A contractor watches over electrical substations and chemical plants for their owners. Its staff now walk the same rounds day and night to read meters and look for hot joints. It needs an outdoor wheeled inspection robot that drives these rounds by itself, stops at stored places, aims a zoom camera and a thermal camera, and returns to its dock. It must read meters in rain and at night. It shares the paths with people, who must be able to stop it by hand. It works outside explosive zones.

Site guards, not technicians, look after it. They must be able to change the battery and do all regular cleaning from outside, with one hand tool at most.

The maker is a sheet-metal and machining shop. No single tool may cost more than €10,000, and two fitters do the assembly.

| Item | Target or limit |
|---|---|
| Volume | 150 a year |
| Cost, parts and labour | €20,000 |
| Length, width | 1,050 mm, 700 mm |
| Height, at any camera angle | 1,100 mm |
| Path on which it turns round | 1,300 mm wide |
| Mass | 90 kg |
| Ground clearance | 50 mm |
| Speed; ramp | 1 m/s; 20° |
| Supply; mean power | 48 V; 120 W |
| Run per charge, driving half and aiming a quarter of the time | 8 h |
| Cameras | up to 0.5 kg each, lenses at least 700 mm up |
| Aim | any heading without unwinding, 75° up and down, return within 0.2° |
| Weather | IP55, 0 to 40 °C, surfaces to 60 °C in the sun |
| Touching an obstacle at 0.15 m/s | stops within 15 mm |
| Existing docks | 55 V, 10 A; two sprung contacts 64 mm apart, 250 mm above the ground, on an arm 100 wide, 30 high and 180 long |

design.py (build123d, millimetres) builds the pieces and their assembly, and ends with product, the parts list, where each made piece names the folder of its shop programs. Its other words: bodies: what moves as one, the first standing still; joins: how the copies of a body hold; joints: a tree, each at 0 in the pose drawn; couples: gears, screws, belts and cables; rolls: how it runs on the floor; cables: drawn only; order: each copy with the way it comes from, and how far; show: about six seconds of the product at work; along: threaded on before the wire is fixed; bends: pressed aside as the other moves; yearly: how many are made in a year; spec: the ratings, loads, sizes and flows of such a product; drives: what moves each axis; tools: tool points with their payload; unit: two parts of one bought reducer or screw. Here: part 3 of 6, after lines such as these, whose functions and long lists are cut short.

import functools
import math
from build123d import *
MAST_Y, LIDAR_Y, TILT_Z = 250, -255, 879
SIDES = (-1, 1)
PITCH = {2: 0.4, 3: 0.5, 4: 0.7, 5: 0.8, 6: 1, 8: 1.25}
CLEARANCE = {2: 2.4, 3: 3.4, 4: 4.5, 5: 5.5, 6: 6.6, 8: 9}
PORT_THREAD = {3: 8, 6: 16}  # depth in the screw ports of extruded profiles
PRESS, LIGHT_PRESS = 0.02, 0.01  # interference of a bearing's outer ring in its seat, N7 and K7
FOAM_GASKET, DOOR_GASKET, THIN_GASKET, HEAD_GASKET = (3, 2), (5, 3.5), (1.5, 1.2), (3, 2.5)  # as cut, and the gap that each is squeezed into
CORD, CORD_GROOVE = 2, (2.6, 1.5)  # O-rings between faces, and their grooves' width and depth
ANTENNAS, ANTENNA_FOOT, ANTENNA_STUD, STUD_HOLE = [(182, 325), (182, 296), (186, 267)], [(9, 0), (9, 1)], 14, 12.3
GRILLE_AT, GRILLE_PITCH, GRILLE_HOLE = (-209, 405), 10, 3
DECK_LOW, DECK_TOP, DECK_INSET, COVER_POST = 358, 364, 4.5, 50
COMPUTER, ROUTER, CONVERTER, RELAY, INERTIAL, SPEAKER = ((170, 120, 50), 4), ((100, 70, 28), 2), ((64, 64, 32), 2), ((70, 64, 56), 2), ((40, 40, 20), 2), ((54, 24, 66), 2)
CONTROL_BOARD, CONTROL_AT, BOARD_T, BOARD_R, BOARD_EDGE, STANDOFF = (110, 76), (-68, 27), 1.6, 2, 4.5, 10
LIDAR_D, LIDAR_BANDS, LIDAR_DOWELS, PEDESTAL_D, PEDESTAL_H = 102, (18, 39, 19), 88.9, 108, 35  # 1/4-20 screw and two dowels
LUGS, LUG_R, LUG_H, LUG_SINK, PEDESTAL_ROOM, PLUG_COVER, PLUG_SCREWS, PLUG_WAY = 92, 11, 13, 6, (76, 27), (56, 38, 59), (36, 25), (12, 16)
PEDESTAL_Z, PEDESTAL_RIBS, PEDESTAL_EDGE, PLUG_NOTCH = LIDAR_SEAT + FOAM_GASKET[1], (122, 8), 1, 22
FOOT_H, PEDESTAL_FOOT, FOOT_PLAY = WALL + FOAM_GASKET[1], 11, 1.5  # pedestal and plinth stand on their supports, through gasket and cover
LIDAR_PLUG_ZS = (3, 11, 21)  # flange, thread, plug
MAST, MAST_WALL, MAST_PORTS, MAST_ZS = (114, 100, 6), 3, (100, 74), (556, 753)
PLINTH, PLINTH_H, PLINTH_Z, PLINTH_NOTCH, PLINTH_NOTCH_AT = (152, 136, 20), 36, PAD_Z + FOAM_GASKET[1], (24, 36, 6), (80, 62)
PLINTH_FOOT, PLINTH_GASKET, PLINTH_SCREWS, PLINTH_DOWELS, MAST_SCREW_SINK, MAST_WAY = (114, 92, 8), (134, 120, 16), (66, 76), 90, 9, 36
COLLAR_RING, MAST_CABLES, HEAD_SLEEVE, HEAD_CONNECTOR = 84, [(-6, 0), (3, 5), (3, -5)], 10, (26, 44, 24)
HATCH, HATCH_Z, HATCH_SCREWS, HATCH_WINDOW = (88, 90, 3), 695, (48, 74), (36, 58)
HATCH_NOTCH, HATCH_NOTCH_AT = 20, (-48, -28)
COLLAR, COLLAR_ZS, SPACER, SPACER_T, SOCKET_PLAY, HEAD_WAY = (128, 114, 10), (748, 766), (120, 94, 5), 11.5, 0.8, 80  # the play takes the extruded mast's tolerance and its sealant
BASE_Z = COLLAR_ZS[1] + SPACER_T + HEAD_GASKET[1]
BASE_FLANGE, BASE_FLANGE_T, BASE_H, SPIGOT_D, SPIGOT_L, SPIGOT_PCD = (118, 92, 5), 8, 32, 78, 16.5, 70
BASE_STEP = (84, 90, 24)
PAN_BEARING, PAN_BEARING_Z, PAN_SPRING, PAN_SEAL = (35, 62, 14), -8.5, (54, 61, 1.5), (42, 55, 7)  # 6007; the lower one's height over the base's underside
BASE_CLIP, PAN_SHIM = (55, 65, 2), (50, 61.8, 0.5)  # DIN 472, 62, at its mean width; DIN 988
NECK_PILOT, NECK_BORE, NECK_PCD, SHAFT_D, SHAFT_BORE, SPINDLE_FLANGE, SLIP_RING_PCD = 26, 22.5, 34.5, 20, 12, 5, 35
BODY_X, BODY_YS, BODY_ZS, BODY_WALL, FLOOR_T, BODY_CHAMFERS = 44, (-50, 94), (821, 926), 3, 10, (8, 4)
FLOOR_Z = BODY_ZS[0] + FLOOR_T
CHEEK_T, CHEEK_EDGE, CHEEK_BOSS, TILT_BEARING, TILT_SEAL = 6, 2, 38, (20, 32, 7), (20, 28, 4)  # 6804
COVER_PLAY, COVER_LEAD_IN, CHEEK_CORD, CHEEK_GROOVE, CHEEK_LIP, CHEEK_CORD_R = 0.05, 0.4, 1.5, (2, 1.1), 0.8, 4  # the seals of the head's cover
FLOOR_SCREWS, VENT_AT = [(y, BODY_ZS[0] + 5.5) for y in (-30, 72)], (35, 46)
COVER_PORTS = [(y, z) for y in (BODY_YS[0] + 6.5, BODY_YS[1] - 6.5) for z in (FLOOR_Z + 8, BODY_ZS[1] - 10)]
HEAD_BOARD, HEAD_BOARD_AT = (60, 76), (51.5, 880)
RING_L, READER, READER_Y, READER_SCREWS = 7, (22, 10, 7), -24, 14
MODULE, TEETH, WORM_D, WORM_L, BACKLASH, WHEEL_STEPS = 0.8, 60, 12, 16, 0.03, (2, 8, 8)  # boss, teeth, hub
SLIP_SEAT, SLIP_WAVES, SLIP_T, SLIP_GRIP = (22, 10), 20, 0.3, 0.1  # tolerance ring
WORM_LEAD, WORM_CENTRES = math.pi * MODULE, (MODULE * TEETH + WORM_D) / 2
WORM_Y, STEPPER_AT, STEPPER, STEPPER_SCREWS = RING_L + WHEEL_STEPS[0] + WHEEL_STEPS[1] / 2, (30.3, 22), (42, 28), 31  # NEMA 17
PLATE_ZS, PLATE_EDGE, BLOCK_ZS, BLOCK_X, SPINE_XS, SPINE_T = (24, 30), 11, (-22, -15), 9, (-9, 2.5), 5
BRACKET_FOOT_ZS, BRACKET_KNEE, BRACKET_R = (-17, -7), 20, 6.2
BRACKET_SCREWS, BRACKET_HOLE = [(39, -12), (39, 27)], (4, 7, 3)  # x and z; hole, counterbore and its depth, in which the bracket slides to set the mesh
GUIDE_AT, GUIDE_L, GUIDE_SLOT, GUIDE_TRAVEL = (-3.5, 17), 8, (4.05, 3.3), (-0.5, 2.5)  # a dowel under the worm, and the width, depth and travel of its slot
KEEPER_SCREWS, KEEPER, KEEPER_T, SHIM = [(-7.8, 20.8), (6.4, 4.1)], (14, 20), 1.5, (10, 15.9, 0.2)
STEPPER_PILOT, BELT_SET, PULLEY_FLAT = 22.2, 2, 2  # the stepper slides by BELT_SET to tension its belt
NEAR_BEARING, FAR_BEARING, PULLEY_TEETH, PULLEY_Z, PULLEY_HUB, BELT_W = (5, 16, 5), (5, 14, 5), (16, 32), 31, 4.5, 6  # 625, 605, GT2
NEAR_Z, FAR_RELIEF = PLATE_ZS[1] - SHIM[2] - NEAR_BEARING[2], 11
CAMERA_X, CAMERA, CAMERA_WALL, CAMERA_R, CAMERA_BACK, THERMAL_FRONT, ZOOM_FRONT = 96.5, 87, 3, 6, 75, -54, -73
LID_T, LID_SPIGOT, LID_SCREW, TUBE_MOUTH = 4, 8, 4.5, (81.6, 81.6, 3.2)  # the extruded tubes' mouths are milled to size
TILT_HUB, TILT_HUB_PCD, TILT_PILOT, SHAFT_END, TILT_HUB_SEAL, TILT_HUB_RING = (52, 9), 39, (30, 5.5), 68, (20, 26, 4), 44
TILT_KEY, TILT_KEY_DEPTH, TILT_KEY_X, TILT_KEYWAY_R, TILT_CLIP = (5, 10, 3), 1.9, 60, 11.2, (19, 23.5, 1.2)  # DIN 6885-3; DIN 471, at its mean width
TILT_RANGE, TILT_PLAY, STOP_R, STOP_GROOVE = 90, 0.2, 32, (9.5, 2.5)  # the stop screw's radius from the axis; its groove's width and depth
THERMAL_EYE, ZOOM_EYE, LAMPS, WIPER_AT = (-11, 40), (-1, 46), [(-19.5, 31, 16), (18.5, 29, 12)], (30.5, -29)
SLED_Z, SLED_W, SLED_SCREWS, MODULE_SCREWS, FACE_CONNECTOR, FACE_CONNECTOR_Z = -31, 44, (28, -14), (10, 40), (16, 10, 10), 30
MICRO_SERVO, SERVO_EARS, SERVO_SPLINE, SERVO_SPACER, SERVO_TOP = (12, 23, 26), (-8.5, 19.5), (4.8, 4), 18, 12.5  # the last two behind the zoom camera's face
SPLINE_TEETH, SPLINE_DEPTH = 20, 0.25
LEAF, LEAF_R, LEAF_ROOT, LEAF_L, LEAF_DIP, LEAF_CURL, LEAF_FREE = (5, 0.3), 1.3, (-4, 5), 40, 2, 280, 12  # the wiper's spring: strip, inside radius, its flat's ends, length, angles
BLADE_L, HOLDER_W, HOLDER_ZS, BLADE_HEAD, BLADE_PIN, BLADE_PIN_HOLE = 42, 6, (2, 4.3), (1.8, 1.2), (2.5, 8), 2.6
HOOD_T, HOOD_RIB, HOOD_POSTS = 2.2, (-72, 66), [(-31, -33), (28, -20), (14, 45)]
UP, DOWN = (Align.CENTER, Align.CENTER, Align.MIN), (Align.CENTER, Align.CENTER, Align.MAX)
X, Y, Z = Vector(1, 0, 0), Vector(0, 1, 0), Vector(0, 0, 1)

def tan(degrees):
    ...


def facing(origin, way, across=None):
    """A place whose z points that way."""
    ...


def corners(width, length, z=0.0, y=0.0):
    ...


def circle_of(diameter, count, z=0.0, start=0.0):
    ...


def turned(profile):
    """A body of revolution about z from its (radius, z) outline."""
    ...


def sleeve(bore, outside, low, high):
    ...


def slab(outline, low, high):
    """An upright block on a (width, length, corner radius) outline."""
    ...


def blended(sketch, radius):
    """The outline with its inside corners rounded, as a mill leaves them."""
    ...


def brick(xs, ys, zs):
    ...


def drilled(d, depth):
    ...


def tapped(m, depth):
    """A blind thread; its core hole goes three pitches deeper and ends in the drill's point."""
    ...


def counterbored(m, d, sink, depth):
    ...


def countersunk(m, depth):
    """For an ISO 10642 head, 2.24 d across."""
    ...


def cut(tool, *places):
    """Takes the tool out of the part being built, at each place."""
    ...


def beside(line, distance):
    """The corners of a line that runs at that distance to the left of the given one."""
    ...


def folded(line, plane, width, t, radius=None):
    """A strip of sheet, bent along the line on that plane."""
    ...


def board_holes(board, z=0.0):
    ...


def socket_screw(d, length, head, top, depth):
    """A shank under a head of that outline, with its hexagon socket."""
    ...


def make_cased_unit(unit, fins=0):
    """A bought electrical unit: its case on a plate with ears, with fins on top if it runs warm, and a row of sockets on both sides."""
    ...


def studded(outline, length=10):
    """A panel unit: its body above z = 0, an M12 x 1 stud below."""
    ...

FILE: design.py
def make_speaker():
    with BuildPart() as part:
        add(make_cased_unit(SPEAKER))
        cut(turned([(0, 0), (21, 0), (7, -7), (0, -5)]), facing((0, -SPEAKER[0][1] / 2, GRILLE_AT[1] - DECK_TOP), -Y))
    return part.part


def bare_board(size):
    with BuildPart() as part:
        add(slab((*size, BOARD_R), 0, BOARD_T))
        cut(drilled(3.2, BOARD_T), *board_holes(size, BOARD_T))
    return part.part


def make_control_board():
    return bare_board(CONTROL_BOARD)


def make_head_board():
    return bare_board(HEAD_BOARD)


# ---------------------------------------------------------------- Lidar and mast
def plug_screw_places(y=0.0):
    return [facing((side * PLUG_SCREWS[0] / 2, PEDESTAL_D / 2 + y, PLUG_SCREWS[1]), Y) for side in SIDES]


def pedestal_outlines():
    """With the lugs, and above them."""
    with BuildSketch() as drum:
        Circle(PEDESTAL_D / 2)
        with Locations((0, PEDESTAL_D / 4)):
            Rectangle(PLUG_COVER[0], PEDESTAL_D / 2)
        RectangleRounded(*PEDESTAL_RIBS, 1.5)
    with BuildSketch() as lugs:
        add(drum.sketch)
        for turn in (45, -45):
            SlotCenterToCenter(LUGS * math.sqrt(2), 2 * LUG_R, rotation=turn)
        with Locations((0, PEDESTAL_D / 2 - 4)):
            Rectangle(LUGS - 12, 8)
    return blended(lugs.sketch, 8.5), blended(drum.sketch, 4.5)


def make_pedestal_gasket():
    outline, t = pedestal_outlines()[0], FOAM_GASKET[0]
    with BuildPart() as part:
        extrude(outline, amount=t, dir=Z)
        cut(drilled(PEDESTAL_ROOM[0], t), (0, 0, t))
        cut(drilled(PEDESTAL_FOOT, t), *corners(LUGS, LUGS, t))
        cut(drilled(CLEARANCE[4], t), *circle_of(LIDAR_DOWELS, 2, t))
    return part.part


def make_lidar_pedestal():
    """Its four feet set the lidar's level and the gasket's squeeze; dowels above and below set its heading. The lead, with its plug on, is laid into a notch from below."""
    outlines = pedestal_outlines()
    with BuildPart() as part:
        for outline, height in zip(outlines, (LUG_H, PEDESTAL_H)):
            extrude(outline, amount=height, dir=Z)
        chamfer(part.edges().group_by(Axis.Z)[-1], PEDESTAL_EDGE)
        with Locations(*corners(LUGS, LUGS)):
            Cylinder(PEDESTAL_FOOT / 2, FOOT_H, align=DOWN)
        cut(sleeve(0, PEDESTAL_ROOM[0], 0, PEDESTAL_ROOM[1]))
        cut(counterbored(5, 10, LUG_SINK, LUG_H + FOOT_H), *corners(LUGS, LUGS, LUG_H))
        cut(drilled(6.8, PEDESTAL_H), (0, 0, PEDESTAL_H))
        cut(drilled(4, PEDESTAL_H), *circle_of(LIDAR_DOWELS, 2, PEDESTAL_H))
        cut(brick((-PLUG_WAY[0] / 2, PLUG_WAY[0] / 2), (0, PEDESTAL_D / 2), (0, PLUG_NOTCH)))
        cut(tapped(3, 8), *plug_screw_places())
    return part.part


def make_lidar_grommet():
    """Slit from below to take the lead. It is a little larger than the pedestal's notch; its flanges straddle the wall, and the gasket shuts it in."""
    half, inside, outside = PLUG_WAY[0] / 2, PEDESTAL_ROOM[0] / 2 - 1, PEDESTAL_D / 2
    with BuildPart() as part:
        add(brick((-half - 0.3, half + 0.3), (inside, outside), (0, PLUG_NOTCH + 0.3)))
        add(brick((-half - 2, half + 2), (inside - 2, inside), (0, PLUG_NOTCH + 2)))
        add(brick((-half - 2, half + 2), (outside, outside + 2), (6, PLUG_NOTCH + 2)))
        cut(drilled(4, outside), facing((0, outside + 2, PLUG_WAY[1]), Y))
    return part.part


def make_plug_cover():
    """Covers the lidar's lead; its underside follows the slope of the bonnet's hollow."""
    width, length, height = PLUG_COVER
    front, back = PEDESTAL_D / 2, PEDESTAL_D / 2 + length
    with BuildPart() as part:
        with BuildSketch(Plane.YZ):
            Polygon((front, 0.5), (front + 8, 0.5), (back, 34), (back, height), (front - 14, height), (front - 14, PEDESTAL_H + 0.3), (front, PEDESTAL_H + 0.3), align=None)
        extrude(amount=width / 2, both=True)
        fillet([edge for edge in part.edges().group_by(Axis.Z)[-1] if edge.center().Y > front], 5)
        cut(sleeve(0, LIDAR_D + 1, PEDESTAL_H, height))
        with BuildSketch(Plane.YZ):
            Polygon((front - 14, 5), (front + 9, 5), (back - 3, 35), (back - 3, height - 3), (front - 14, height - 3), align=None)
        extrude(amount=11, both=True, mode=Mode.SUBTRACT)
        cut(counterbored(3, 6.5, length - 5, length), *plug_screw_places(length))
    return part.part


def make_lidar_base():
    with BuildPart() as part:
        Cylinder(LIDAR_D / 2, LIDAR_BANDS[0], align=UP)
        add(facing((0, LIDAR_D / 2, 10), Y) * sleeve(0, 10, -2, 6))
        cut(drilled(6.35, 9), facing((0, 0, 0), -Z))
        cut(drilled(4.05, 6), *[facing(p, -Z) for p in circle_of(LIDAR_DOWELS, 2)])
    return part.part


def make_lidar_window():
    return sleeve(0, LIDAR_D - 1, LIDAR_BANDS[0], sum(LIDAR_BANDS[:2]))


def make_lidar_cap():
    with BuildPart() as part:
        add(sleeve(0, LIDAR_D, sum(LIDAR_BANDS[:2]), sum(LIDAR_BANDS)))
        fillet(part.edges().sort_by(Axis.Z)[-1], 2)
    return part.part


def make_lidar_socket():
    flange, top, _ = LIDAR_PLUG_ZS
    return studded([(9, 0), (9, flange), (6, flange), (6, top), (0, top)], ANTENNA_STUD)


def make_lidar_plug():
    """Its lead leaves at a right angle."""
    flange, thread_end, top = LIDAR_PLUG_ZS
    return turned([(6, flange + 1), (7.5, flange + 1), (7.5, top - 1), (6.5, top), (0, top), (0, thread_end), (6, thread_end)])


def make_lidar_screw():
    """1/4-20 x 5/8"""
    return socket_screw(6.35, 15.9, [(3.175, 0), (4.75, 0), (4.75, 6.35)], 6.35, 3)


MAST_SOCKET = (MAST[0] + 2 * SOCKET_PLAY, MAST[1] + 2 * SOCKET_PLAY, MAST[2] + SOCKET_PLAY)

PLINTH_FLOOR, EDGE_BREAK = MAST_ZS[0] - PLINTH_Z, 1.5


def ring_groove(bore):
    """For an O-ring in a face at z = 0."""
    return sleeve(bore, bore + 2 * CORD_GROOVE[0], -CORD_GROOVE[1], 0)


def make_plinth():
    """Its foot is dowelled and screwed to the support from below. The mast is bedded in sealant in its socket, as it is in the collar's."""
    floor = PLINTH_FLOOR + FOOT_H
    with BuildPart() as part:
        add(slab(PLINTH, 0, PLINTH_H))
        chamfer(part.edges().group_by(Axis.Z)[-1], EDGE_BREAK)
        add(slab(PLINTH_FOOT, -FOOT_H, 0))
        cut(slab(PLINTH_NOTCH, 0, PLINTH_NOTCH[2]), *[(side * PLINTH_NOTCH_AT[0], PLINTH_NOTCH_AT[1]) for side in SIDES])
        cut(slab(MAST_SOCKET, PLINTH_FLOOR, PLINTH_H))
        chamfer(part.faces().sort_by(Axis.Z)[-1].inner_wires()[0].edges(), 0.5)
        cut(drilled(MAST_WAY, floor), (0, 0, PLINTH_FLOOR))
        cut(drilled(6, floor), *corners(*PLINTH_SCREWS, PLINTH_FLOOR))
        cut(drilled(4, floor), *circle_of(PLINTH_DOWELS, 2, PLINTH_FLOOR))
        cut(counterbored(6, 11, MAST_SCREW_SINK, floor), *[facing(p, -Z) for p in corners(*MAST_PORTS, -FOOT_H)])
    return part.part


def make_plinth_gasket():
    with BuildPart() as part:
        add(slab(PLINTH_GASKET, 0, FOAM_GASKET[0]))
        cut(slab(PLINTH_FOOT, 0, FOAM_GASKET[0]))
    return part.part


def mast_section():
    """The extruded profile, with a screw port near each corner."""
    width, depth, radius = MAST
    with BuildSketch() as room:
        RectangleRounded(width - 2 * MAST_WALL, depth - 2 * MAST_WALL, radius - MAST_WALL)
        with GridLocations(*MAST_PORTS, 2, 2):
            Circle(6.5, mode=Mode.SUBTRACT)
        fillet(room.vertices().filter_by(lambda v: abs(abs(v.Y) - MAST_PORTS[1] / 2) < 6), 1)
    with BuildSketch() as section:
        RectangleRounded(*MAST)
        add(room.sketch, mode=Mode.SUBTRACT)
        with GridLocations(*MAST_PORTS, 2, 2):
            Circle((6 - PITCH[6]) / 2, mode=Mode.SUBTRACT)
    return section.sketch


HATCH_AT = facing((MAST[0] / 2, 0, HATCH_Z - MAST_ZS[0]), X, Y)


def make_mast():
    length, section = MAST_ZS[1] - MAST_ZS[0], mast_section()
    with BuildPart() as part:
        extrude(section, amount=length)
        cut(drilled(6, PORT_THREAD[6]), *corners(*MAST_PORTS, length), *[facing(p, -Z) for p in corners(*MAST_PORTS)])
        cut(slab((*HATCH_WINDOW, 8), -MAST_WALL, 0), HATCH_AT)
        cut(drilled(3, MAST_WALL), *[HATCH_AT * Location(p) for p in corners(*HATCH_SCREWS)])
    return part.part


def make_head_connector():
    """Both halves, in their holder on the hatch; they come out through the window with it."""
    return slab((*HEAD_CONNECTOR[:2], 4), -HEAD_CONNECTOR[2], 0)


def make_mast_hatch():
    """With a finger notch in its front edge."""
    with BuildPart() as part:
        add(slab((*HATCH[:2], 5), 0, HATCH[2]))
        cut(drilled(HATCH_NOTCH, HATCH[2]), (*HATCH_NOTCH_AT, HATCH[2]))
        cut(countersunk(3, HATCH[2]), *corners(*HATCH_SCREWS, HATCH[2]))
    return part.part


def make_hatch_gasket():
    t = THIN_GASKET[0]
    with BuildPart() as part:
        add(slab((*HATCH[:2], 5), 0, t))
        cut(slab((*HATCH_WINDOW, 8), 0, t))
        cut(drilled(CLEARANCE[3], t), *corners(*HATCH_SCREWS, t))
    return part.part


def head_seat(outline, t, hole):
    """A plate under the head, with the way for its spigot and four holes for the screws."""
    with BuildPart() as part:
        add(slab(outline, 0, t))
        cut(drilled(HEAD_WAY, t), (0, 0, t))
        cut(drilled(hole, t), *corners(*MAST_PORTS, t))
    return part.part


def make_collar():
    with BuildPart() as part:
        add(head_seat(COLLAR, COLLAR_ZS[1] - COLLAR_ZS[0], CLEARANCE[6]))
        chamfer(part.faces().sort_by(Axis.Z)[-1].outer_wire().edges(), EDGE_BREAK)
        cut(slab(MAST_SOCKET, 0, MAST_ZS[1] - COLLAR_ZS[0]))
        chamfer(part.faces().sort_by(Axis.Z)[0].inner_wires()[0].edges(), 0.5)
        cut(ring_groove(COLLAR_RING), (0, 0, COLLAR_ZS[1] - COLLAR_ZS[0]))
    return part.part


def make_head_spacer():
    return head_seat(SPACER, SPACER_T, HEAD_SLEEVE + 0.2)


def make_head_gasket():
    return head_seat(SPACER, HEAD_GASKET[0], HEAD_SLEEVE + 0.2)


def make_head_sleeve():
    """Takes a screw's clamp past the spacer and the gasket, and sets the gasket's squeeze."""
    return sleeve(6.4, HEAD_SLEEVE, 0, BASE_Z - COLLAR_ZS[1])


# ---------------------------------------------------------------- Head: base and pan bearing, measured from the base's underside
# The upper bearing carries the head and sets the pan worm's height: its outer ring lies between the base's shoulder and a circlip, on a shim that is chosen to leave
# no end play. A second shim under the circlip seats the wave spring, which presses the lower outer ring down and so preloads the pair, back to back.
PAN_SPRING_Z = PAN_BEARING_Z + PAN_BEARING[2]
BASE_CLIP_Z = PAN_SPRING_Z + PAN_SPRING[2] + PAN_SHIM[2]
PAN_SHIM_ZS = (BASE_CLIP_Z + BASE_CLIP[2], BASE_CLIP_Z - PAN_SHIM[2])
PAN_BEARING_ZS = (PAN_SHIM_ZS[0] + PAN_SHIM[2], PAN_BEARING_Z)
PAN_SHOULDER = PAN_BEARING_ZS[0] + PAN_BEARING[2]
BASE_GROOVE = (BASE_CLIP[1] / 2, BASE_CLIP_Z, BASE_CLIP_Z + BASE_CLIP[2] + 0.15)  # the circlip bears on its lower flank
HEAD_SCREW_SINK = 3.5


def make_head_base():
    with BuildPart() as part:
        add(slab(BASE_STEP, BASE_FLANGE_T, BASE_H))
        chamfer(part.edges().group_by(Axis.Z)[-1], 1)
        add(slab(BASE_FLANGE, 0, BASE_FLANGE_T))
        Cylinder(SPIGOT_D / 2, SPIGOT_L, align=DOWN)
        bore, seat = PAN_BEARING[1] / 2, PAN_SEAL[1] / 2  # J7; shoulder and circlip hold the upper bearing
        cut(turned([(0, -SPIGOT_L), (bore + 0.5, -SPIGOT_L), (bore, 0.5 - SPIGOT_L), (bore, PAN_SHOULDER), (seat, PAN_SHOULDER), (seat, BASE_H - 0.5), (seat + 0.5, BASE_H), (0, BASE_H)]))
        cut(sleeve(0, 2 * BASE_GROOVE[0], *BASE_GROOVE[1:]))
        cut(counterbored(6, 11, HEAD_SCREW_SINK, BASE_FLANGE_T), *corners(*MAST_PORTS, BASE_FLANGE_T))
        cut(tapped(3, 8), *[facing(p, -Z) for p in circle_of(SPIGOT_PCD, 4, -SPIGOT_L, 45)])
    return part.part


NECK_LOW, NECK_TOP, NECK_SEAT_R = PAN_BEARING_Z - 5, BODY_ZS[0] - BASE_Z, (PAN_BEARING[0] + 0.01) / 2
NECK_GROOVE = (33 / 2, PAN_BEARING_Z - 1.6, PAN_BEARING_Z)  # for DIN 471, 35
NECK_PROFILE = [(NECK_BORE / 2 + 0.5, NECK_LOW), (NECK_SEAT_R - 0.6, NECK_LOW), (NECK_SEAT_R, NECK_LOW + 1), (NECK_SEAT_R, PAN_SHOULDER), (PAN_SEAL[0] / 2, PAN_SHOULDER), (PAN_SEAL[0] / 2, NECK_TOP - 1),
                (PAN_SEAL[0] / 2 - 0.5, NECK_TOP), (NECK_PILOT / 2 - 0.02, NECK_TOP), (NECK_PILOT / 2 - 0.02, NECK_TOP + 2.5), (NECK_PILOT / 2 - 0.5, NECK_TOP + 3),
                (NECK_BORE / 2, NECK_TOP + 3), (NECK_BORE / 2, NECK_LOW + 0.5)]


def make_neck():
    with BuildPart() as part:
        add(turned(NECK_PROFILE))
        cut(sleeve(2 * NECK_GROOVE[0], 40, *NECK_GROOVE[1:]))
        cut(tapped(3, 8), *circle_of(NECK_PCD, 6, NECK_TOP))
    return part.part


SHAFT_R, SPINDLE_LOW, SPINDLE_SHOULDER = (SHAFT_D - 0.02) / 2, -SPIGOT_L - SPINDLE_FLANGE, FLOOR_Z - BASE_Z
SPINDLE_TOP = SPINDLE_SHOULDER + RING_L + sum(WHEEL_STEPS)
SPINDLE_PROFILE = [(SHAFT_BORE / 2, SPINDLE_LOW), (SPIGOT_D / 2 - 0.5, SPINDLE_LOW), (SPIGOT_D / 2, SPINDLE_LOW + 0.5), (SPIGOT_D / 2, -SPIGOT_L), (PAN_BEARING[1] / 2 - 0.03, -SPIGOT_L),
                   (PAN_BEARING[1] / 2 - 0.03, 1.5 - SPIGOT_L), (PAN_BEARING[1] / 2 - 0.5, 2 - SPIGOT_L), (10.8, 2 - SPIGOT_L), (10.8, SPINDLE_SHOULDER), (SHAFT_R, SPINDLE_SHOULDER),
                   (SHAFT_R, SPINDLE_TOP - 0.5), (SHAFT_R - 0.5, SPINDLE_TOP), (SHAFT_BORE / 2, SPINDLE_TOP)]


def make_pan_spindle():
    """Stands still inside the neck and carries the pan wheel; the cables rise through it."""
    with BuildPart() as part:
        add(turned(SPINDLE_PROFILE))
        cut(drilled(CLEARANCE[3], SPINDLE_FLANGE), *circle_of(SPIGOT_PCD, 4, -SPIGOT_L, 45))
        cut(drilled(3, SPINDLE_FLANGE + 2), *circle_of(SLIP_RING_PCD, 3, 2 - SPIGOT_L))
    return part.part


def make_slip_ring():
    """Capsule type; its flange's upper face is at z = 0."""
    with BuildPart() as part:
        add(turned([(0, -30), (11, -30), (11, -2.5), (22, -2.5), (22, 0), (4.05, 0), (4.05, -20), (0, -20)]))
        cut(drilled(CLEARANCE[3], 2.5), *circle_of(SLIP_RING_PCD, 3))
    return part.part


def make_slip_ring_rotor():
    return sleeve(0, 8, -19.9, 9)


# ---------------------------------------------------------------- Head: the body that pans
PAN_DRIVE_AT = facing((0, WORM_CENTRES, FLOOR_Z), X, Y)
TILT_DRIVE_AT = facing((BODY_X, WORM_CENTRES, TILT_Z), Z, Y)
BOSS_X = BODY_X - TILT_BEARING[2]
PAN_READER_AT, TILT_READER_AT = Location((0, READER_Y, FLOOR_Z)), facing((-BOSS_X, READER_Y, TILT_Z), X, -Z)
HEAD_BOARD_PLACE = facing((-BOSS_X, *HEAD_BOARD_AT), X, Y)
NECK_SCREW_SINK = 3.5


def bracket_screw_places(drive, depth):
    """On the two screws of a worm bracket, that deep in the wall that carries it. They lie outside the base and the collar, so that a straight driver reaches them with the mesh in place."""
    return [drive * facing((x, -depth, z), -Y) for x, z in BRACKET_SCREWS]


def bracket_hole(wall):
    hole, bore, sink = BRACKET_HOLE
    return turned([(0, 0), (bore / 2, 0), (bore / 2, -sink), (hole / 2, -sink), (hole / 2, -wall), (0, -wall)])


def guide_place(drive):
    """The middle of the slot in which a bracket's dowel runs, on the face of the wall."""
    return drive * facing((GUIDE_AT[0] + sum(GUIDE_TRAVEL) / 2, 0, GUIDE_AT[1]), Y, X)


def guide_slot():
    """Keeps the bracket square while it slides, and takes the worm's thrust off the screws."""
    with BuildPart() as part:
        with BuildSketch():
            SlotCenterToCenter(GUIDE_TRAVEL[1] - GUIDE_TRAVEL[0], GUIDE_SLOT[0])
        extrude(amount=-GUIDE_SLOT[1])
    return part.part


def reader_screw_places(reader, z=0.0):
    return [reader * Location((side * READER_SCREWS / 2, -1.5, z)) for side in SIDES]


def make_head_floor():
    with BuildPart() as part:
        add(brick((-BODY_X, BODY_X), BODY_YS, (BODY_ZS[0], FLOOR_Z)))
        chamfer(part.edges().filter_by(Axis.X).group_by(Axis.Z)[0], BODY_CHAMFERS[0])
        cut(drilled(NECK_PILOT, FLOOR_T), (0, 0, FLOOR_Z))
        cut(counterbored(3, 6, NECK_SCREW_SINK, FLOOR_T), *circle_of(NECK_PCD, 6, FLOOR_Z))
        cut(bracket_hole(FLOOR_T), *bracket_screw_places(PAN_DRIVE_AT, FLOOR_T))
        cut(guide_slot(), guide_place(PAN_DRIVE_AT))
        cut(drilled(8, FLOOR_T), (*VENT_AT, FLOOR_Z))
        cut(tapped(3, 6), *reader_screw_places(PAN_READER_AT))
        cut(tapped(3, 8), *[facing((side * BODY_X, y, z), side * X) for side in SIDES for y, z in FLOOR_SCREWS])
    return part.part


def make_head_vent():
    """The body, and through the tilt shaft both housings, breathe by its membrane, so that cooling draws no water in. Its thread points to -z."""
    with BuildPart() as part:
        with BuildSketch():
            RegularPolygon(6.5, 6, major_radius=False)
        extrude(amount=5)
        Cylinder(4, 8, align=DOWN)
        cut(sleeve(0, 4, -8, 3))
    return part.part


def body_outline(low):
    """The body seen from the side, from the height low to its top."""
    (front, back), top, edge = BODY_YS, BODY_ZS[1], BODY_CHAMFERS[1]
    return [(back, low), (back, top - edge), (back - edge, top), (front + edge, top), (front, top - edge), (front, low)]


def head_cover_section():
    """The extruded profile, with four screw ports."""
    with BuildSketch() as section:
        Polygon(*body_outline(FLOOR_Z), align=None)
        Polygon(*beside(body_outline(FLOOR_Z), BODY_WALL), align=None, mode=Mode.SUBTRACT)
        with Locations(*COVER_PORTS):
            Circle(4)
        fillet([v for v in section.vertices() if any(math.dist((v.X, v.Y), port) < 4.01 and abs(v.Y - port[1]) > 1 for port in COVER_PORTS)], 1)
        with Locations(*COVER_PORTS):
            Circle((3 - PITCH[3]) / 2, mode=Mode.SUBTRACT)
    return section.sketch


COVER_X = BODY_X - COVER_PLAY


def make_head_cover():
    """Its ends are milled to length and chamfered, and slide down between the cheeks' greased O-rings; its lower edges land on a bead of sealant on the floor.
    It lifts off the drives and the board when its eight screws are out; with the hoods off, a tilt of 45 either way bares the front ones."""
    section = Plane.YZ * head_cover_section()
    with BuildPart() as part:
        extrude(section, amount=COVER_X, both=True)
        chamfer([edge for end in part.faces().filter_by(Axis.X) for edge in end.outer_wire().edges()], COVER_LEAD_IN)
        cut(drilled(3, PORT_THREAD[3]), *[facing((side * COVER_X, y, z), side * X) for side in SIDES for y, z in COVER_PORTS])
    return part.part


def cheek_screw_places(side):
    return [facing((side * (BODY_X + CHEEK_T), y, z), side * X) for y, z in FLOOR_SCREWS + COVER_PORTS]


def cheek_outline():
    low, edge = BODY_ZS[0], BODY_CHAMFERS[0]
    return [*body_outline(low + edge), (BODY_YS[0] + edge, low), (BODY_YS[1] - edge, low)]


def cord_line():
    """The middle of a cheek's O-ring, which bears on the ends of the cover and the floor."""
    with BuildSketch() as line:
        Polygon(*cheek_outline(), align=None)
        offset(amount=-CHEEK_LIP - CHEEK_GROOVE[0] / 2, kind=Kind.INTERSECTION)
        fillet(line.vertices(), CHEEK_CORD_R)
    return line.wire()


def make_cheek_o_ring():
    """As it lies in its groove."""
    line = Plane.YZ * cord_line()
    with BuildPart() as part:
        with BuildSketch(Plane(line @ 0, z_dir=line % 0)):
            Circle(CHEEK_CORD / 2)
        sweep(path=line)
    return part.part


def cheek(side):
    """A side plate of the body, with the seats of a tilt bearing and its seal, and a groove for an O-ring all round its inner face."""
    outer, inner = (cord_line().offset_2d(way * CHEEK_GROOVE[0] / 2) for way in (1, -1))
    inside = facing((side * BODY_X, 0, TILT_Z), side * X)
    bore, seat, width = (TILT_BEARING[1] - PRESS) / 2, TILT_SEAL[1] / 2, TILT_BEARING[2]
    with BuildPart() as part:
        with BuildSketch(Plane.YZ.offset(side * BODY_X)):
            Polygon(*cheek_outline(), align=None)
        extrude(amount=side * CHEEK_T)
        chamfer(part.faces().sort_by(Axis.X)[0 if side < 0 else -1].edges(), CHEEK_EDGE)
        extrude(Plane.YZ.offset(side * BODY_X) * Face(outer, [inner]), amount=CHEEK_GROOVE[1], dir=side * X, mode=Mode.SUBTRACT)
        add(inside * sleeve(0, CHEEK_BOSS, -width, 0))
        cut(turned([(0, -width), (bore + 0.4, -width), (bore, 0.4 - width), (bore, 0), (seat, 0), (seat, CHEEK_T - 0.4), (seat + 0.4, CHEEK_T), (0, CHEEK_T)]), inside)
        cut(countersunk(3, CHEEK_T), *cheek_screw_places(side))
    return part.part


def make_drive_cheek():
    with BuildPart() as part:
        add(cheek(1))
        cut(bracket_hole(CHEEK_T), *bracket_screw_places(TILT_DRIVE_AT, CHEEK_T))
        cut(guide_slot(), guide_place(TILT_DRIVE_AT))
    return part.part


def stop_groove():
    """The head of the stop screw runs in it, and meets its ends three degrees beyond the tilt's range."""
    with BuildPart() as part:
        with BuildSketch():
            with BuildLine() as arc:
                CenterArc((0, 0), STOP_R, -TILT_RANGE - 2, 2 * (TILT_RANGE + 2))
            SlotArc(arc.edge(), STOP_GROOVE[0])
        extrude(amount=-STOP_GROOVE[1])
    return part.part


def make_board_cheek():
    bosses, plate, groove = [HEAD_BOARD_PLACE * Location(p) for p in board_holes(HEAD_BOARD)], cheek(-1), stop_groove()
    with BuildSketch() as pad:
        Circle(CHEEK_BOSS / 2)
        with Locations((0, READER_Y + 4)):
            RectangleRounded(READER[0], 20, 3)
    outline = blended(pad.sketch, 4.5) - Circle(TILT_BEARING[1] / 2 + 1)
    with BuildPart() as part:
        add(plate)
        with Locations(*bosses):
            Cylinder(3.5, TILT_BEARING[2], align=DOWN)
        extrude(TILT_READER_AT * Pos(0, -READER_Y) * outline, amount=TILT_BEARING[2], dir=-X)
        cut(tapped(3, 7), *bosses, *reader_screw_places(TILT_READER_AT))
        cut(groove, facing((-BODY_X - CHEEK_T, 0, TILT_Z), -X, Z))
    return part.part


def make_encoder_ring():
    return turned([(SHAFT_D / 2, 0), (11.8, 0), (11.8, 2), (18, 2), (18, 6), (13, 6), (13, RING_L), (SHAFT_D / 2, RING_L)])


def make_encoder_head():
    with BuildPart() as part:
        Box(*READER, align=UP)
        cut(drilled(CLEARANCE[3], READER[2]), *reader_screw_places(Location(), READER[2]))
    return part.part


# ---------------------------------------------------------------- Head: the two worm drives
WHEEL_TIP_R, THROAT_R, WHEEL_L = MODULE * (TEETH + 3) / 2, WORM_D / 2 - MODULE, sum(WHEEL_STEPS)
WHEEL_ZS = (WHEEL_STEPS[0], WHEEL_STEPS[0] + WHEEL_STEPS[1])
WORM_WHEEL_PROFILE = [(SHAFT_D / 2 + 0.3, 0), (11.8, 0), (11.8, WHEEL_ZS[0]), (WHEEL_TIP_R, WHEEL_ZS[0]), (WHEEL_TIP_R, WHEEL_ZS[1]), (16, WHEEL_ZS[1]), (16, WHEEL_L - 0.5),
                      (15.5, WHEEL_L), (SLIP_SEAT[0] / 2 + 0.3, WHEEL_L), (SLIP_SEAT[0] / 2, WHEEL_L - 0.3), (SLIP_SEAT[0] / 2, WHEEL_L - SLIP_SEAT[1]),
                      (SHAFT_D / 2, WHEEL_L - SLIP_SEAT[1]), (SHAFT_D / 2, 0.3)]


def gap_flank(across, z, side):
    """The point of a tooth gap's flank that the worm's thread touches, that far across from the worm's axis and z beside the wheel's middle plane."""
    r, rise = math.hypot(across, z), WORM_LEAD / math.tau
    along = side * (WORM_LEAD / 4 - (r - WORM_D / 2) * tan(20)) + rise * math.atan2(z, across)
    touch = (across - WORM_D / 2) / (side * tan(20) * across / r + rise * z / r ** 2)
    return Vector(WORM_CENTRES - across, touch).rotate(Axis.Z, math.degrees((along - touch) / (MODULE * TEETH / 2)))


def make_worm_wheel():
    """A gear maker's throated wheel, hobbed for this worm and bored to order. Its bore centres it, and the tolerance ring in its hub drives the shaft."""
    # The flanks bear along a line: about 200 MPa at 3 N m, and 280 where the ring slips. The mesh is packed with PAG grease.
    middle, outer = sum(WHEEL_ZS) / 2, WORM_CENTRES - WHEEL_TIP_R
    with BuildPart() as gap:
        for z in [(WHEEL_STEPS[1] + 0.2) * k / 6 for k in range(-3, 4)]:
            root = math.sqrt((WORM_D / 2 + 1.55 * MODULE) ** 2 - z ** 2)
            left, right = ([gap_flank(across, z, side) for across in (root, (root + outer) / 2, outer)] for side in SIDES)
            with BuildSketch(Plane.XY.offset(middle + z)):
                with BuildLine():
                    ThreePointArc(*left)
                    Line(left[-1], right[-1])
                    ThreePointArc(*right[::-1])
                    Line(right[0], left[0])
                make_face()
        loft()
    with BuildPart() as part:
        add(turned(WORM_WHEEL_PROFILE))
        with Locations((0, 0, middle)):
            Torus(WORM_CENTRES, THROAT_R, mode=Mode.SUBTRACT)
        with PolarLocations(0, TEETH, 180 / TEETH):
            add(gap.part, mode=Mode.SUBTRACT)
    return part.part


def make_tolerance_ring():
    """A waved spring strip. It carries a third more than the drive's peak torque, and slips before a hand or a knock overloads the teeth."""
    troughs, crests = (SHAFT_D - SLIP_GRIP) / 2, (SLIP_SEAT[0] + SLIP_GRIP) / 2 - SLIP_T
    wave = [(troughs, 0), (troughs, 0.3), (crests, 0.55), (crests, 0.75)]
    with BuildPart() as part:
        with BuildSketch():
            for more, mode in ((SLIP_T, Mode.ADD), (0, Mode.SUBTRACT)):
                Polygon(*[Vector(r + more, 0).rotate(Axis.Z, 360 * (k + along) / SLIP_WAVES) for k in range(SLIP_WAVES) for r, along in wave], align=None, mode=mode)
        extrude(amount=SLIP_SEAT[1])
    return part.part


WORM_R, WORM_ROOT_R, JOURNAL_R = WORM_D / 2 + MODULE, WORM_D / 2 - 1.25 * MODULE, 2.503  # k5 journals
WORM_ENDS, PULLEY_SCREW_Z = (BLOCK_ZS[1] - FAR_BEARING[2], 42), PULLEY_Z + PULLEY_HUB / 2
WORM_PROFILE = [(0, WORM_ENDS[0]), (JOURNAL_R - 0.3, WORM_ENDS[0]), (JOURNAL_R, WORM_ENDS[0] + 0.3), (JOURNAL_R, BLOCK_ZS[1]), (3.4, BLOCK_ZS[1]), (3.4, -WORM_L / 2),
                (WORM_R - 2, -WORM_L / 2), (WORM_R, 2 - WORM_L / 2), (WORM_R, WORM_L / 2 - 2), (WORM_R - 2, WORM_L / 2), (4, WORM_L / 2), (4, NEAR_Z),
                (JOURNAL_R, NEAR_Z), (JOURNAL_R, WORM_ENDS[1] - 0.3), (JOURNAL_R - 0.3, WORM_ENDS[1]), (0, WORM_ENDS[1])]
WORM_GROOVE = WORM_LEAD / 2 + BACKLASH - 2.5 * MODULE * tan(20)  # width at the root


def pulley_flat(end):
    return brick((PULLEY_FLAT, 4), (-4, 4), (PULLEY_Z, end))


def make_worm():
    """One right-handed start; a groove faces -x at z = 0."""
    depth, low = WORM_R + 0.2 - WORM_ROOT_R, -4.5 * WORM_LEAD
    with BuildPart() as groove:
        with BuildLine() as turn:
            Helix(WORM_LEAD, WORM_LEAD, WORM_D / 2)
        with BuildSketch(Plane.XZ):
            Polygon(*[(WORM_ROOT_R + out, side * (WORM_GROOVE / 2 + out * tan(20))) for out, side in ((0, -1), (depth, -1), (depth, 1), (0, 1))], align=None)
        sweep(path=turn.line, is_frenet=True)
    with BuildPart() as part:
        add(turned(WORM_PROFILE))
        for k in range(9):
            cut(groove.part, (0, 0, low + k * WORM_LEAD))
        cut(pulley_flat(WORM_ENDS[1]))
    return part.part


def stepper_screw_places(z):
    return [Vector(p) + Vector(STEPPER_AT) for p in corners(STEPPER_SCREWS, STEPPER_SCREWS, z)]


GUIDE_DOWEL_AT = facing((GUIDE_AT[0], 0, GUIDE_AT[1]), -Y)


def make_worm_bracket():
    """Carries the worm between two bearings, and the stepper beside it. It slides into mesh on its dowel, and is clamped by its foot and by the stepper's plate."""
    (motor_x, motor_y), half, (low, high), seat = STEPPER_AT, STEPPER[0] / 2, BLOCK_ZS, (FAR_BEARING[1] - LIGHT_PRESS) / 2
    with BuildSketch() as foot:
        Polygon((SPINE_XS[0], low), (BLOCK_X, low), (BRACKET_KNEE, BRACKET_FOOT_ZS[0]), (motor_x + half, BRACKET_FOOT_ZS[0]), (motor_x + half, BRACKET_FOOT_ZS[1]), (SPINE_XS[1], BRACKET_FOOT_ZS[1]),
                (SPINE_XS[1], PLATE_ZS[0]), (motor_x + half, PLATE_ZS[0]), (motor_x + half, PLATE_ZS[1]), (-PLATE_EDGE, PLATE_ZS[1]), (-PLATE_EDGE, PLATE_ZS[0]), (SPINE_XS[0], high), align=None)
        fillet([v for v in foot.vertices() if v.X in (SPINE_XS[1], BRACKET_KNEE)], BRACKET_R)
    with BuildPart() as part:
        extrude(Plane.XZ * foot.sketch, amount=SPINE_T, dir=Y)
        with BuildSketch(Plane.XY.offset(PLATE_ZS[0])):
            Polygon((-PLATE_EDGE, 0), (motor_x + half, 0), (motor_x + half, motor_y + half), (motor_x - half, motor_y + half), (motor_x - half, WORM_Y + PLATE_EDGE),
                    (-PLATE_EDGE, WORM_Y + PLATE_EDGE), align=None)
        extrude(amount=PLATE_ZS[1] - PLATE_ZS[0], dir=Z)
        add(brick((SPINE_XS[0], BLOCK_X), (0, WORM_Y + BLOCK_X), BLOCK_ZS))
        cut(drilled(NEAR_BEARING[1] - LIGHT_PRESS, 6), (0, WORM_Y, PLATE_ZS[1]))
        cut(turned([(0, 0), (seat, 0), (seat, -FAR_BEARING[2]), (FAR_RELIEF / 2, -FAR_BEARING[2]), (FAR_RELIEF / 2, -8), (0, -8)]), (0, WORM_Y, BLOCK_ZS[1]))
        with BuildSketch(Plane.XY.offset(PLATE_ZS[0])):
            for width, spots in ((STEPPER_PILOT, [STEPPER_AT]), (CLEARANCE[3], stepper_screw_places(0))):
                with Locations(*spots):
                    SlotCenterToCenter(BELT_SET, width)
        extrude(amount=PLATE_ZS[1] - PLATE_ZS[0], mode=Mode.SUBTRACT)
        cut(drilled(3, 8), *[(*spot, PLATE_ZS[1]) for spot in KEEPER_SCREWS])
        cut(drilled(3, SPINE_T), bracket_screw_places(Location(), 0)[0])
        cut(tapped(3, 6), bracket_screw_places(Location(), 0)[1])
        cut(drilled(4, SPINE_T), GUIDE_DOWEL_AT)
    return part.part


def make_bearing_keeper():
    """Holds the near bearing's outer ring against the worm's thrust, over a shim that is chosen to leave no end play."""
    with BuildSketch() as plan:
        with Locations((0, WORM_Y)):
            Circle(KEEPER[1] / 2)
        with Locations(*KEEPER_SCREWS):
            Circle(3.4)
    outline = blended(plan.sketch, 3)
    with BuildPart() as part:
        extrude(outline, amount=KEEPER_T, dir=Z)
        cut(drilled(KEEPER[0], KEEPER_T), (0, WORM_Y, KEEPER_T))
        cut(drilled(CLEARANCE[3], KEEPER_T), *[(*spot, KEEPER_T) for spot in KEEPER_SCREWS])
    return part.part


def make_stepper():
    """NEMA 17; its face is at z = 0."""
    size, length = STEPPER
    with BuildPart() as part:
        Box(size, size, length, align=DOWN)
        chamfer(part.edges().filter_by(Axis.Z), 4)
        Cylinder(11, 2, align=UP)
        cut(drilled(3, 5), *corners(STEPPER_SCREWS, STEPPER_SCREWS))
        cut(drilled(5.05, 22), (0, 0, 2))
    return part.part


def make_stepper_shaft():
    with BuildPart() as part:
        add(sleeve(0, 4.99, PLATE_ZS[0] - 19.9, WORM_ENDS[1]))
        cut(pulley_flat(WORM_ENDS[1]))
    return part.part


def pulley_r(teeth):
    """GT2: a pitch of 2, and the belt's cords 0.25 above the teeth."""
    return teeth / math.pi - 0.25


def make_pulley(teeth):
    r, low = pulley_r(teeth), PULLEY_Z + PULLEY_HUB
    with BuildPart() as part:
        add(turned([(2.5, PULLEY_Z), (6.5, PULLEY_Z), (6.5, low), (r + 1.7, low), (r + 1.7, low + 0.6), (r, low + 0.6), (r, low + 6.9), (r + 1.7, low + 6.9), (r + 1.7, low + 7.5), (2.5, low + 7.5)]))
        with Locations((0, 0, low + 0.6)), PolarLocations(r - 0.1, teeth):
            Cylinder(0.55, 6.3, align=UP, mode=Mode.SUBTRACT)
        cut(drilled(3, 6.5), facing((6.5, 0, PULLEY_SCREW_Z), X))
    return part.part


def make_belt():
    centres = Vector(STEPPER_AT), Vector(0, WORM_Y)
    line, radii = (centres[0] - centres[1]).normalized(), [pulley_r(teeth) for teeth in PULLEY_TEETH]
    lean = math.degrees(math.acos((radii[1] - radii[0]) / (centres[0] - centres[1]).length))
    with BuildPart() as part:
        with BuildSketch(Plane.XY.offset(PULLEY_Z + PULLEY_HUB + 0.75)):
            for more, mode in ((0.65, Mode.ADD), (0.02, Mode.SUBTRACT)):
                small, large = ([centre + line.rotate(Axis.Z, turn) * (r + more) for turn in (-lean, middle, lean)] for centre, r, middle in zip(centres, radii, (0, 180)))
                with BuildLine():
                    ThreePointArc(*small)
                    Line(small[-1], large[-1])
                    ThreePointArc(*large[::-1])
                    Line(large[0], small[0])
                make_face(mode=mode)
        extrude(amount=BELT_W)
    return part.part


# ---------------------------------------------------------------- Head: what tilts
TILT_SHOULDERS, SHAFT_MIDDLE_R, SHAFT_WINDOW = (RING_L + TILT_PLAY - BOSS_X, BOSS_X - WHEEL_L), 12, (-12, 10)
TILT_SHAFT_PROFILE = [(SHAFT_BORE / 2, -SHAFT_END), (SHAFT_R - 0.5, -SHAFT_END), (SHAFT_R, 1 - SHAFT_END), (SHAFT_R, TILT_SHOULDERS[0]), (SHAFT_MIDDLE_R, TILT_SHOULDERS[0]), (SHAFT_MIDDLE_R, TILT_SHOULDERS[1]),
                      (SHAFT_R, TILT_SHOULDERS[1]), (SHAFT_R, SHAFT_END - 1), (SHAFT_R - 0.5, SHAFT_END), (SHAFT_BORE / 2, SHAFT_END)]
HUB_BACK, TILT_KEYWAY_L = CAMERA_X - CAMERA / 2 + CAMERA_WALL + TILT_HUB[1], SHAFT_END - TILT_KEY_X + TILT_KEY[1] / 2 + TILT_KEY[0]
SHAFT_GROOVES = [(-HUB_BACK - TILT_CLIP[2] - 0.1, -HUB_BACK), (HUB_BACK, HUB_BACK + TILT_CLIP[2] + 0.1)]


def key_body(length):
    """Lies along z, from the key's inner end; its underside is at the floor of the shaft's slot."""
    width, key, height = TILT_KEY
    with BuildPart() as part:
        with BuildSketch(Plane.YZ.offset(SHAFT_D / 2 - TILT_KEY_DEPTH)):
            with Locations((0, (length - key) / 2)):
                SlotOverall(length, width, rotation=90)
        extrude(amount=height)
    return part.part


def make_tilt_key():
    return key_body(TILT_KEY[1])


def make_tilt_shaft():
    """Its keyways face the rear and run out at its ends, so that each key slides in behind its hub's seal; the cameras' leads enter by the window on the other side."""
    with BuildPart() as part:
        add(turned(TILT_SHAFT_PROFILE))
        cut(key_body(TILT_KEYWAY_L), *[facing((0, 0, side * TILT_KEY_X), side * Z, X) for side in SIDES])
        for span in SHAFT_GROOVES:
            cut(sleeve(TILT_CLIP[0], TILT_CLIP[1], *span))
        cut(drilled(SHAFT_WINDOW[1], SHAFT_MIDDLE_R), facing((-SHAFT_MIDDLE_R, 0, SHAFT_WINDOW[0]), -X))
    return part.part


HUB_SEAL_Z = TILT_HUB_SEAL[2] - TILT_PILOT[1]
TILT_HUB_PROFILE = [(TILT_HUB_SEAL[1] / 2 + 0.4, -TILT_PILOT[1]), (TILT_PILOT[0] / 2 - 0.5, -TILT_PILOT[1]), (TILT_PILOT[0] / 2 - 0.05, 0.5 - TILT_PILOT[1]), (TILT_PILOT[0] / 2 - 0.05, 0), (TILT_HUB[0] / 2, 0),
                    (TILT_HUB[0] / 2, TILT_HUB[1] - 0.5), (TILT_HUB[0] / 2 - 0.5, TILT_HUB[1]), (SHAFT_D / 2, TILT_HUB[1]), (SHAFT_D / 2, HUB_SEAL_Z + 0.4),
                    (SHAFT_D / 2 + 0.4, HUB_SEAL_Z), (TILT_HUB_SEAL[1] / 2, HUB_SEAL_Z), (TILT_HUB_SEAL[1] / 2, 0.4 - TILT_PILOT[1])]


def make_tilt_hub():
    """A key drives it, a set screw on the key takes out the play, and a circlip keeps both on the shaft.
    A seal in its pilot shuts bore and keyway off from the weather; an O-ring round its blind threads seals it to the housing's wall."""
    with BuildPart() as part:
        add(turned(TILT_HUB_PROFILE))
        cut(brick((0, TILT_KEYWAY_R), (-TILT_KEY[0] / 2, TILT_KEY[0] / 2), (-TILT_PILOT[1], TILT_HUB[1])))
        cut(ring_groove(TILT_HUB_RING), facing((0, 0, 0), -Z))
        cut(tapped(3, 5.8), *[facing(p, -Z) for p in circle_of(TILT_HUB_PCD, 4, start=45)])
        cut(drilled(4, TILT_HUB[0] / 2), facing((TILT_HUB[0] / 2, 0, TILT_HUB[1] / 2), X))
    return part.part


def hub_place(side, depth=0.0):
    """On a housing's inner side, that deep into its wall; z points away from the head's body."""
    return facing((side * (depth - CAMERA / 2), 0, 0), side * X, Y)


def hub_screw_places(side):
    return [hub_place(side) * facing(p, -Z) for p in circle_of(TILT_HUB_PCD, 4, start=45)]


def lid_screw_places(front):
    return [facing((0, y, up * CAMERA / 2), up * Z) for y in (front + LID_T + LID_SCREW, CAMERA_BACK - LID_T - LID_SCREW) for up in SIDES]


def hood_screw_places(side, z):
    return [(side * x, y, z) for x, y in HOOD_POSTS]


def camera_tube(side, front):
    with BuildPart() as part:
        with BuildSketch(Plane.XZ.offset(LID_T - CAMERA_BACK)):
            RectangleRounded(CAMERA, CAMERA, CAMERA_R)
            offset(amount=-CAMERA_WALL, mode=Mode.SUBTRACT)
        extrude(amount=CAMERA_BACK - front - 2 * LID_T)
        cut(slab(TUBE_MOUTH, -LID_SPIGOT - 0.5, 0), facing((0, front + LID_T, 0), -Y, X), facing((0, CAMERA_BACK - LID_T, 0), Y, X))
        cut(drilled(TILT_PILOT[0], CAMERA_WALL), hub_place(side, CAMERA_WALL))
        cut(countersunk(3, CAMERA_WALL), *hub_screw_places(side), *lid_screw_places(front))
        cut(drilled(3, CAMERA_WALL), *hood_screw_places(side, CAMERA / 2))
    return part.part


STOP_SCREW_AT = facing((CAMERA / 2, 0, STOP_R), X)


def make_thermal_tube():
    with BuildPart() as part:
        add(camera_tube(-1, THERMAL_FRONT))
        cut(drilled(CLEARANCE[5], CAMERA_WALL), STOP_SCREW_AT)
    return part.part


def make_zoom_tube():
    return camera_tube(1, ZOOM_FRONT)


LID_INSIDE, LID_FIT = -LID_T - LID_SPIGOT, TUBE_MOUTH[0] - 0.2

def camera_lid():
    """Its outside is at z = 0 and its y points up; the spigot goes into the tube on a bead of sealant."""
    with BuildPart() as part:
        add(slab((CAMERA, CAMERA, CAMERA_R), -LID_T, 0))
        add(slab((LID_FIT, LID_FIT, TUBE_MOUTH[2]), LID_INSIDE, -LID_T))
        chamfer(part.edges().group_by(Axis.Z)[-1], 1)
        chamfer(part.edges().group_by(Axis.Z)[0], 0.5)
        cut(tapped(3, 6), *[facing((0, up * LID_FIT / 2, -LID_T - LID_SCREW), up * Y) for up in SIDES])
    return part.part


def eye(d, depth):
    """A window's seat, and the smaller way behind it."""
    return turned([(0, 0), (d / 2, 0), (d / 2, -depth), (d / 2 - EYE_LEDGE, -depth), (d / 2 - EYE_LEDGE, LID_INSIDE), (0, LID_INSIDE)])


THERMAL_SEAT, ZOOM_SEAT, LAMP_SEAT, EYE_LEDGE, WIPER_BORE, WIPER_GLAND, WIPER_BUSH = 5, 3, 6, 2.5, 4.2, (5.5, 7.5), 6  # the bush shuts the O-ring into its gland


def make_germanium_window():
    return sleeve(0, THERMAL_EYE[1] - 0.1, -THERMAL_SEAT, 2.5 - THERMAL_SEAT)


def make_glass_window():
    return sleeve(0, ZOOM_EYE[1] - 0.1, -ZOOM_SEAT, 0)


def make_lamp(d):
    return turned([(0, -14), (d / 2 - 2.7, -14), (d / 2 - 2.7, -LAMP_SEAT), (d / 2 - 0.05, -LAMP_SEAT), (d / 2 - 0.05, -0.6), (0, -0.2)])


def make_thermal_face():
    with BuildPart() as part:
        add(camera_lid())
        cut(eye(THERMAL_EYE[1], THERMAL_SEAT), (0, THERMAL_EYE[0]))
    return part.part


def servo_screw_places(z):
    return [facing((WIPER_AT[0], WIPER_AT[1] + y, LID_INSIDE - z), -Z) for y in SERVO_EARS]


def make_zoom_face():
    with BuildPart() as part:
        add(camera_lid())
        cut(eye(ZOOM_EYE[1], ZOOM_SEAT), (0, ZOOM_EYE[0]))
        for x, y, d in LAMPS:
            cut(eye(d, LAMP_SEAT), (x, y))
        cut(drilled(WIPER_BORE, -LID_INSIDE), WIPER_AT)
        cut(drilled(*WIPER_GLAND), WIPER_AT)
        cut(tapped(2, 6), *servo_screw_places(0))
    return part.part


def sled_screw_places(z):
    return [facing((side * SLED_SCREWS[0] / 2, SLED_SCREWS[1], LID_INSIDE - z), -Z) for side in SIDES]


def make_camera_back():
    with BuildPart() as part:
        add(camera_lid())
        cut(slab((60, 34, 6.5), LID_INSIDE, -LID_T), (0, 12))
        cut(tapped(3, 6), *sled_screw_places(0))
    return part.part


SLED_T = 2
SLED_BACK = CAMERA_BACK + LID_INSIDE - SLED_T / 2
SLED_LINE = [(0, SLED_Z - SLED_T / 2), (SLED_BACK, SLED_Z - SLED_T / 2), (SLED_BACK, SLED_SCREWS[1] + 8)]
BACK_AT = facing((0, CAMERA_BACK, 0), Y, -X)


def make_camera_sled():
    with BuildPart() as part:
        add(folded(SLED_LINE, Plane.YZ, SLED_W, SLED_T))
        cut(drilled(CLEARANCE[3], SLED_T), *[BACK_AT * p for p in sled_screw_places(SLED_T)], *[(0, y, SLED_Z) for y in MODULE_SCREWS])
    return part.part


def camera_module(width, front, eye_z, lens_d, lens_front):
    """A bought camera core on the sled: its case, its lens, and two threads underneath."""
    with BuildPart() as part:
        add(brick((-width / 2, width / 2), (front, 52), (SLED_Z, 2 * eye_z - SLED_Z)))
        chamfer(part.edges().filter_by(Axis.Y), 2)
        add(facing((0, lens_front, eye_z), -Y) * turned([(0, -2), (lens_d / 2 - 3, -2), (lens_d / 2 - 2, 0), (lens_d / 2, 0), (lens_d / 2, lens_front - front), (0, lens_front - front)]))
        cut(drilled(3, 6), *[facing((0, y, SLED_Z), -Z) for y in MODULE_SCREWS])
    return part.part


def make_thermal_camera():
    return camera_module(40, -5, THERMAL_EYE[0], 33, THERMAL_FRONT + 8)


def make_zoom_camera():
    return camera_module(48, -34, ZOOM_EYE[0], 39, ZOOM_FRONT + 6)


def make_face_connector():
    """Both halves, in their holder; the lamps' and the servo's leads meet in it."""
    return slab((*FACE_CONNECTOR[:2], 1), LID_INSIDE - FACE_CONNECTOR[2], LID_INSIDE)


SERVO_Z, COUPLING, COUPLING_SCREW_AT = LID_INSIDE - SERVO_TOP, (10, LID_INSIDE - SERVO_TOP + 0.5, LID_INSIDE - 0.1), facing((5, 0, LID_INSIDE - 4.5), X)
WIPER_HUB, WIPER_END, WIPER_RELIEF, WIPER_PRESS = (0.5, 10), 9, 6, 0.2
LEAF_TIP = Vector(LEAF_ROOT[1], WIPER_END - LEAF_R) + Vector(LEAF_L, 0).rotate(Axis.Z, -LEAF_DIP)  # the middle of its eye: y and z
BLADE_YS, BLADE_PIN_AT = [LEAF_TIP.X + side * BLADE_L / 2 for side in SIDES], facing((-BLADE_PIN[1] / 2, LEAF_TIP.X, LEAF_TIP.Y), X)
WIPER_FLAT, WIPER_FLATS = 1.5, [(LID_INSIDE - 8, LID_INSIDE - 1), (WIPER_HUB[0], WIPER_END)]


def make_wiper_servo():
    """Stands upright beside the camera, on two spacers."""
    (width, length, height), ears = MICRO_SERVO, LID_INSIDE - SERVO_SPACER
    with BuildPart() as part:
        add(brick((-width / 2, width / 2), (-width / 2, length - width / 2), (SERVO_Z - height, SERVO_Z)))
        add(brick((-width / 2, width / 2), (SERVO_EARS[0] - 2, SERVO_EARS[1] + 2), (ears - 2, ears)))
        cut(drilled(2.2, 2), *[(0, y, ears) for y in SERVO_EARS])
        cut(drilled(SERVO_SPLINE[0] + 0.05, 6), (0, 0, SERVO_Z))
    return part.part


def spline_section():
    """The servo's output, 20 teeth."""
    return Polygon(*[Vector(SERVO_SPLINE[0] / 2 - SPLINE_DEPTH * (k % 2), 0).rotate(Axis.Z, 180 * k / SPLINE_TEETH) for k in range(2 * SPLINE_TEETH)], align=None)


def make_wiper_spline():
    section = Plane.XY.offset(SERVO_Z) * spline_section()
    with BuildPart() as part:
        add(sleeve(0, SERVO_SPLINE[0], SERVO_Z - 5.9, SERVO_Z))
        extrude(section, amount=SERVO_SPLINE[1], dir=Z)
    return part.part


def make_wiper_coupling():
    """Pushed on to the spline by hand; its other end takes the blade's thrust against the face."""
    (d, low, high), section = COUPLING, Plane.XY.offset(SERVO_Z) * spline_section()
    with BuildPart() as part:
        add(sleeve(4, d, low, high))
        extrude(section, amount=SERVO_SPLINE[1], dir=Z, mode=Mode.SUBTRACT)
        cut(drilled(3, d / 2), COUPLING_SCREW_AT)
    return part.part


def make_wiper_shaft():
    """One flat takes the coupling's set screw, the other the arm."""
    with BuildPart() as part:
        add(sleeve(0, 4, WIPER_FLATS[0][0], WIPER_END))
        for span in WIPER_FLATS:
            cut(brick((WIPER_FLAT, 3), (-3, 3), span))
        cut(tapped(2, 5.5), (0, 0, WIPER_END))
    return part.part


def make_wiper_arm():
    """Parked upright. Its bore has the flat of the shaft; the spring lies in its channel, which drives it round and leaves it room to flex."""
    half = LEAF[0] / 2 + 0.1
    with BuildPart() as part:
        with BuildSketch(Plane.XY.offset(WIPER_HUB[0])):
            SlotCenterPoint((0, 8), (0, 0), 10)
        extrude(amount=WIPER_HUB[1] - WIPER_HUB[0])
        fillet(part.edges().group_by(Axis.Z)[-1], 1)
        with BuildSketch(Plane.XY.offset(WIPER_HUB[0])):
            Circle(2.02)
            with Locations((WIPER_FLAT + 0.02, 0)):
                Rectangle(4, 8, align=(Align.MIN, Align.CENTER), mode=Mode.SUBTRACT)
        extrude(amount=WIPER_END - WIPER_HUB[0], mode=Mode.SUBTRACT)
        cut(brick((-half, half), (-LEAF_L, LEAF_L), (WIPER_END, WIPER_HUB[1])))
        cut(brick((-half, half), (LEAF_ROOT[1] - 1, LEAF_L), (WIPER_RELIEF, WIPER_HUB[1])))
    return part.part


def make_wiper_spring():
    """The screw clamps it on the shaft's end. It is bent LEAF_FREE further than it sits, and so presses on the middle of the blade with 0.7 N: 0.03 N m on dry glass."""
    (width, t), middle = LEAF, LEAF_R + LEAF[1] / 2
    with BuildPart() as part:
        with BuildSketch(Plane.YZ):
            with BuildLine():
                root = Line(*[(y, WIPER_END + t / 2) for y in LEAF_ROOT])
                knee = JernArc(root @ 1, root % 1, middle, -LEAF_DIP)
                leaf = Line(knee @ 1, knee @ 1 + (knee % 1) * LEAF_L)
                JernArc(leaf @ 1, leaf % 1, middle, -LEAF_CURL)
            trace(line_width=t)
        extrude(amount=width / 2, both=True)
        cut(drilled(CLEARANCE[2], t), (0, 0, WIPER_END + t))
    return part.part
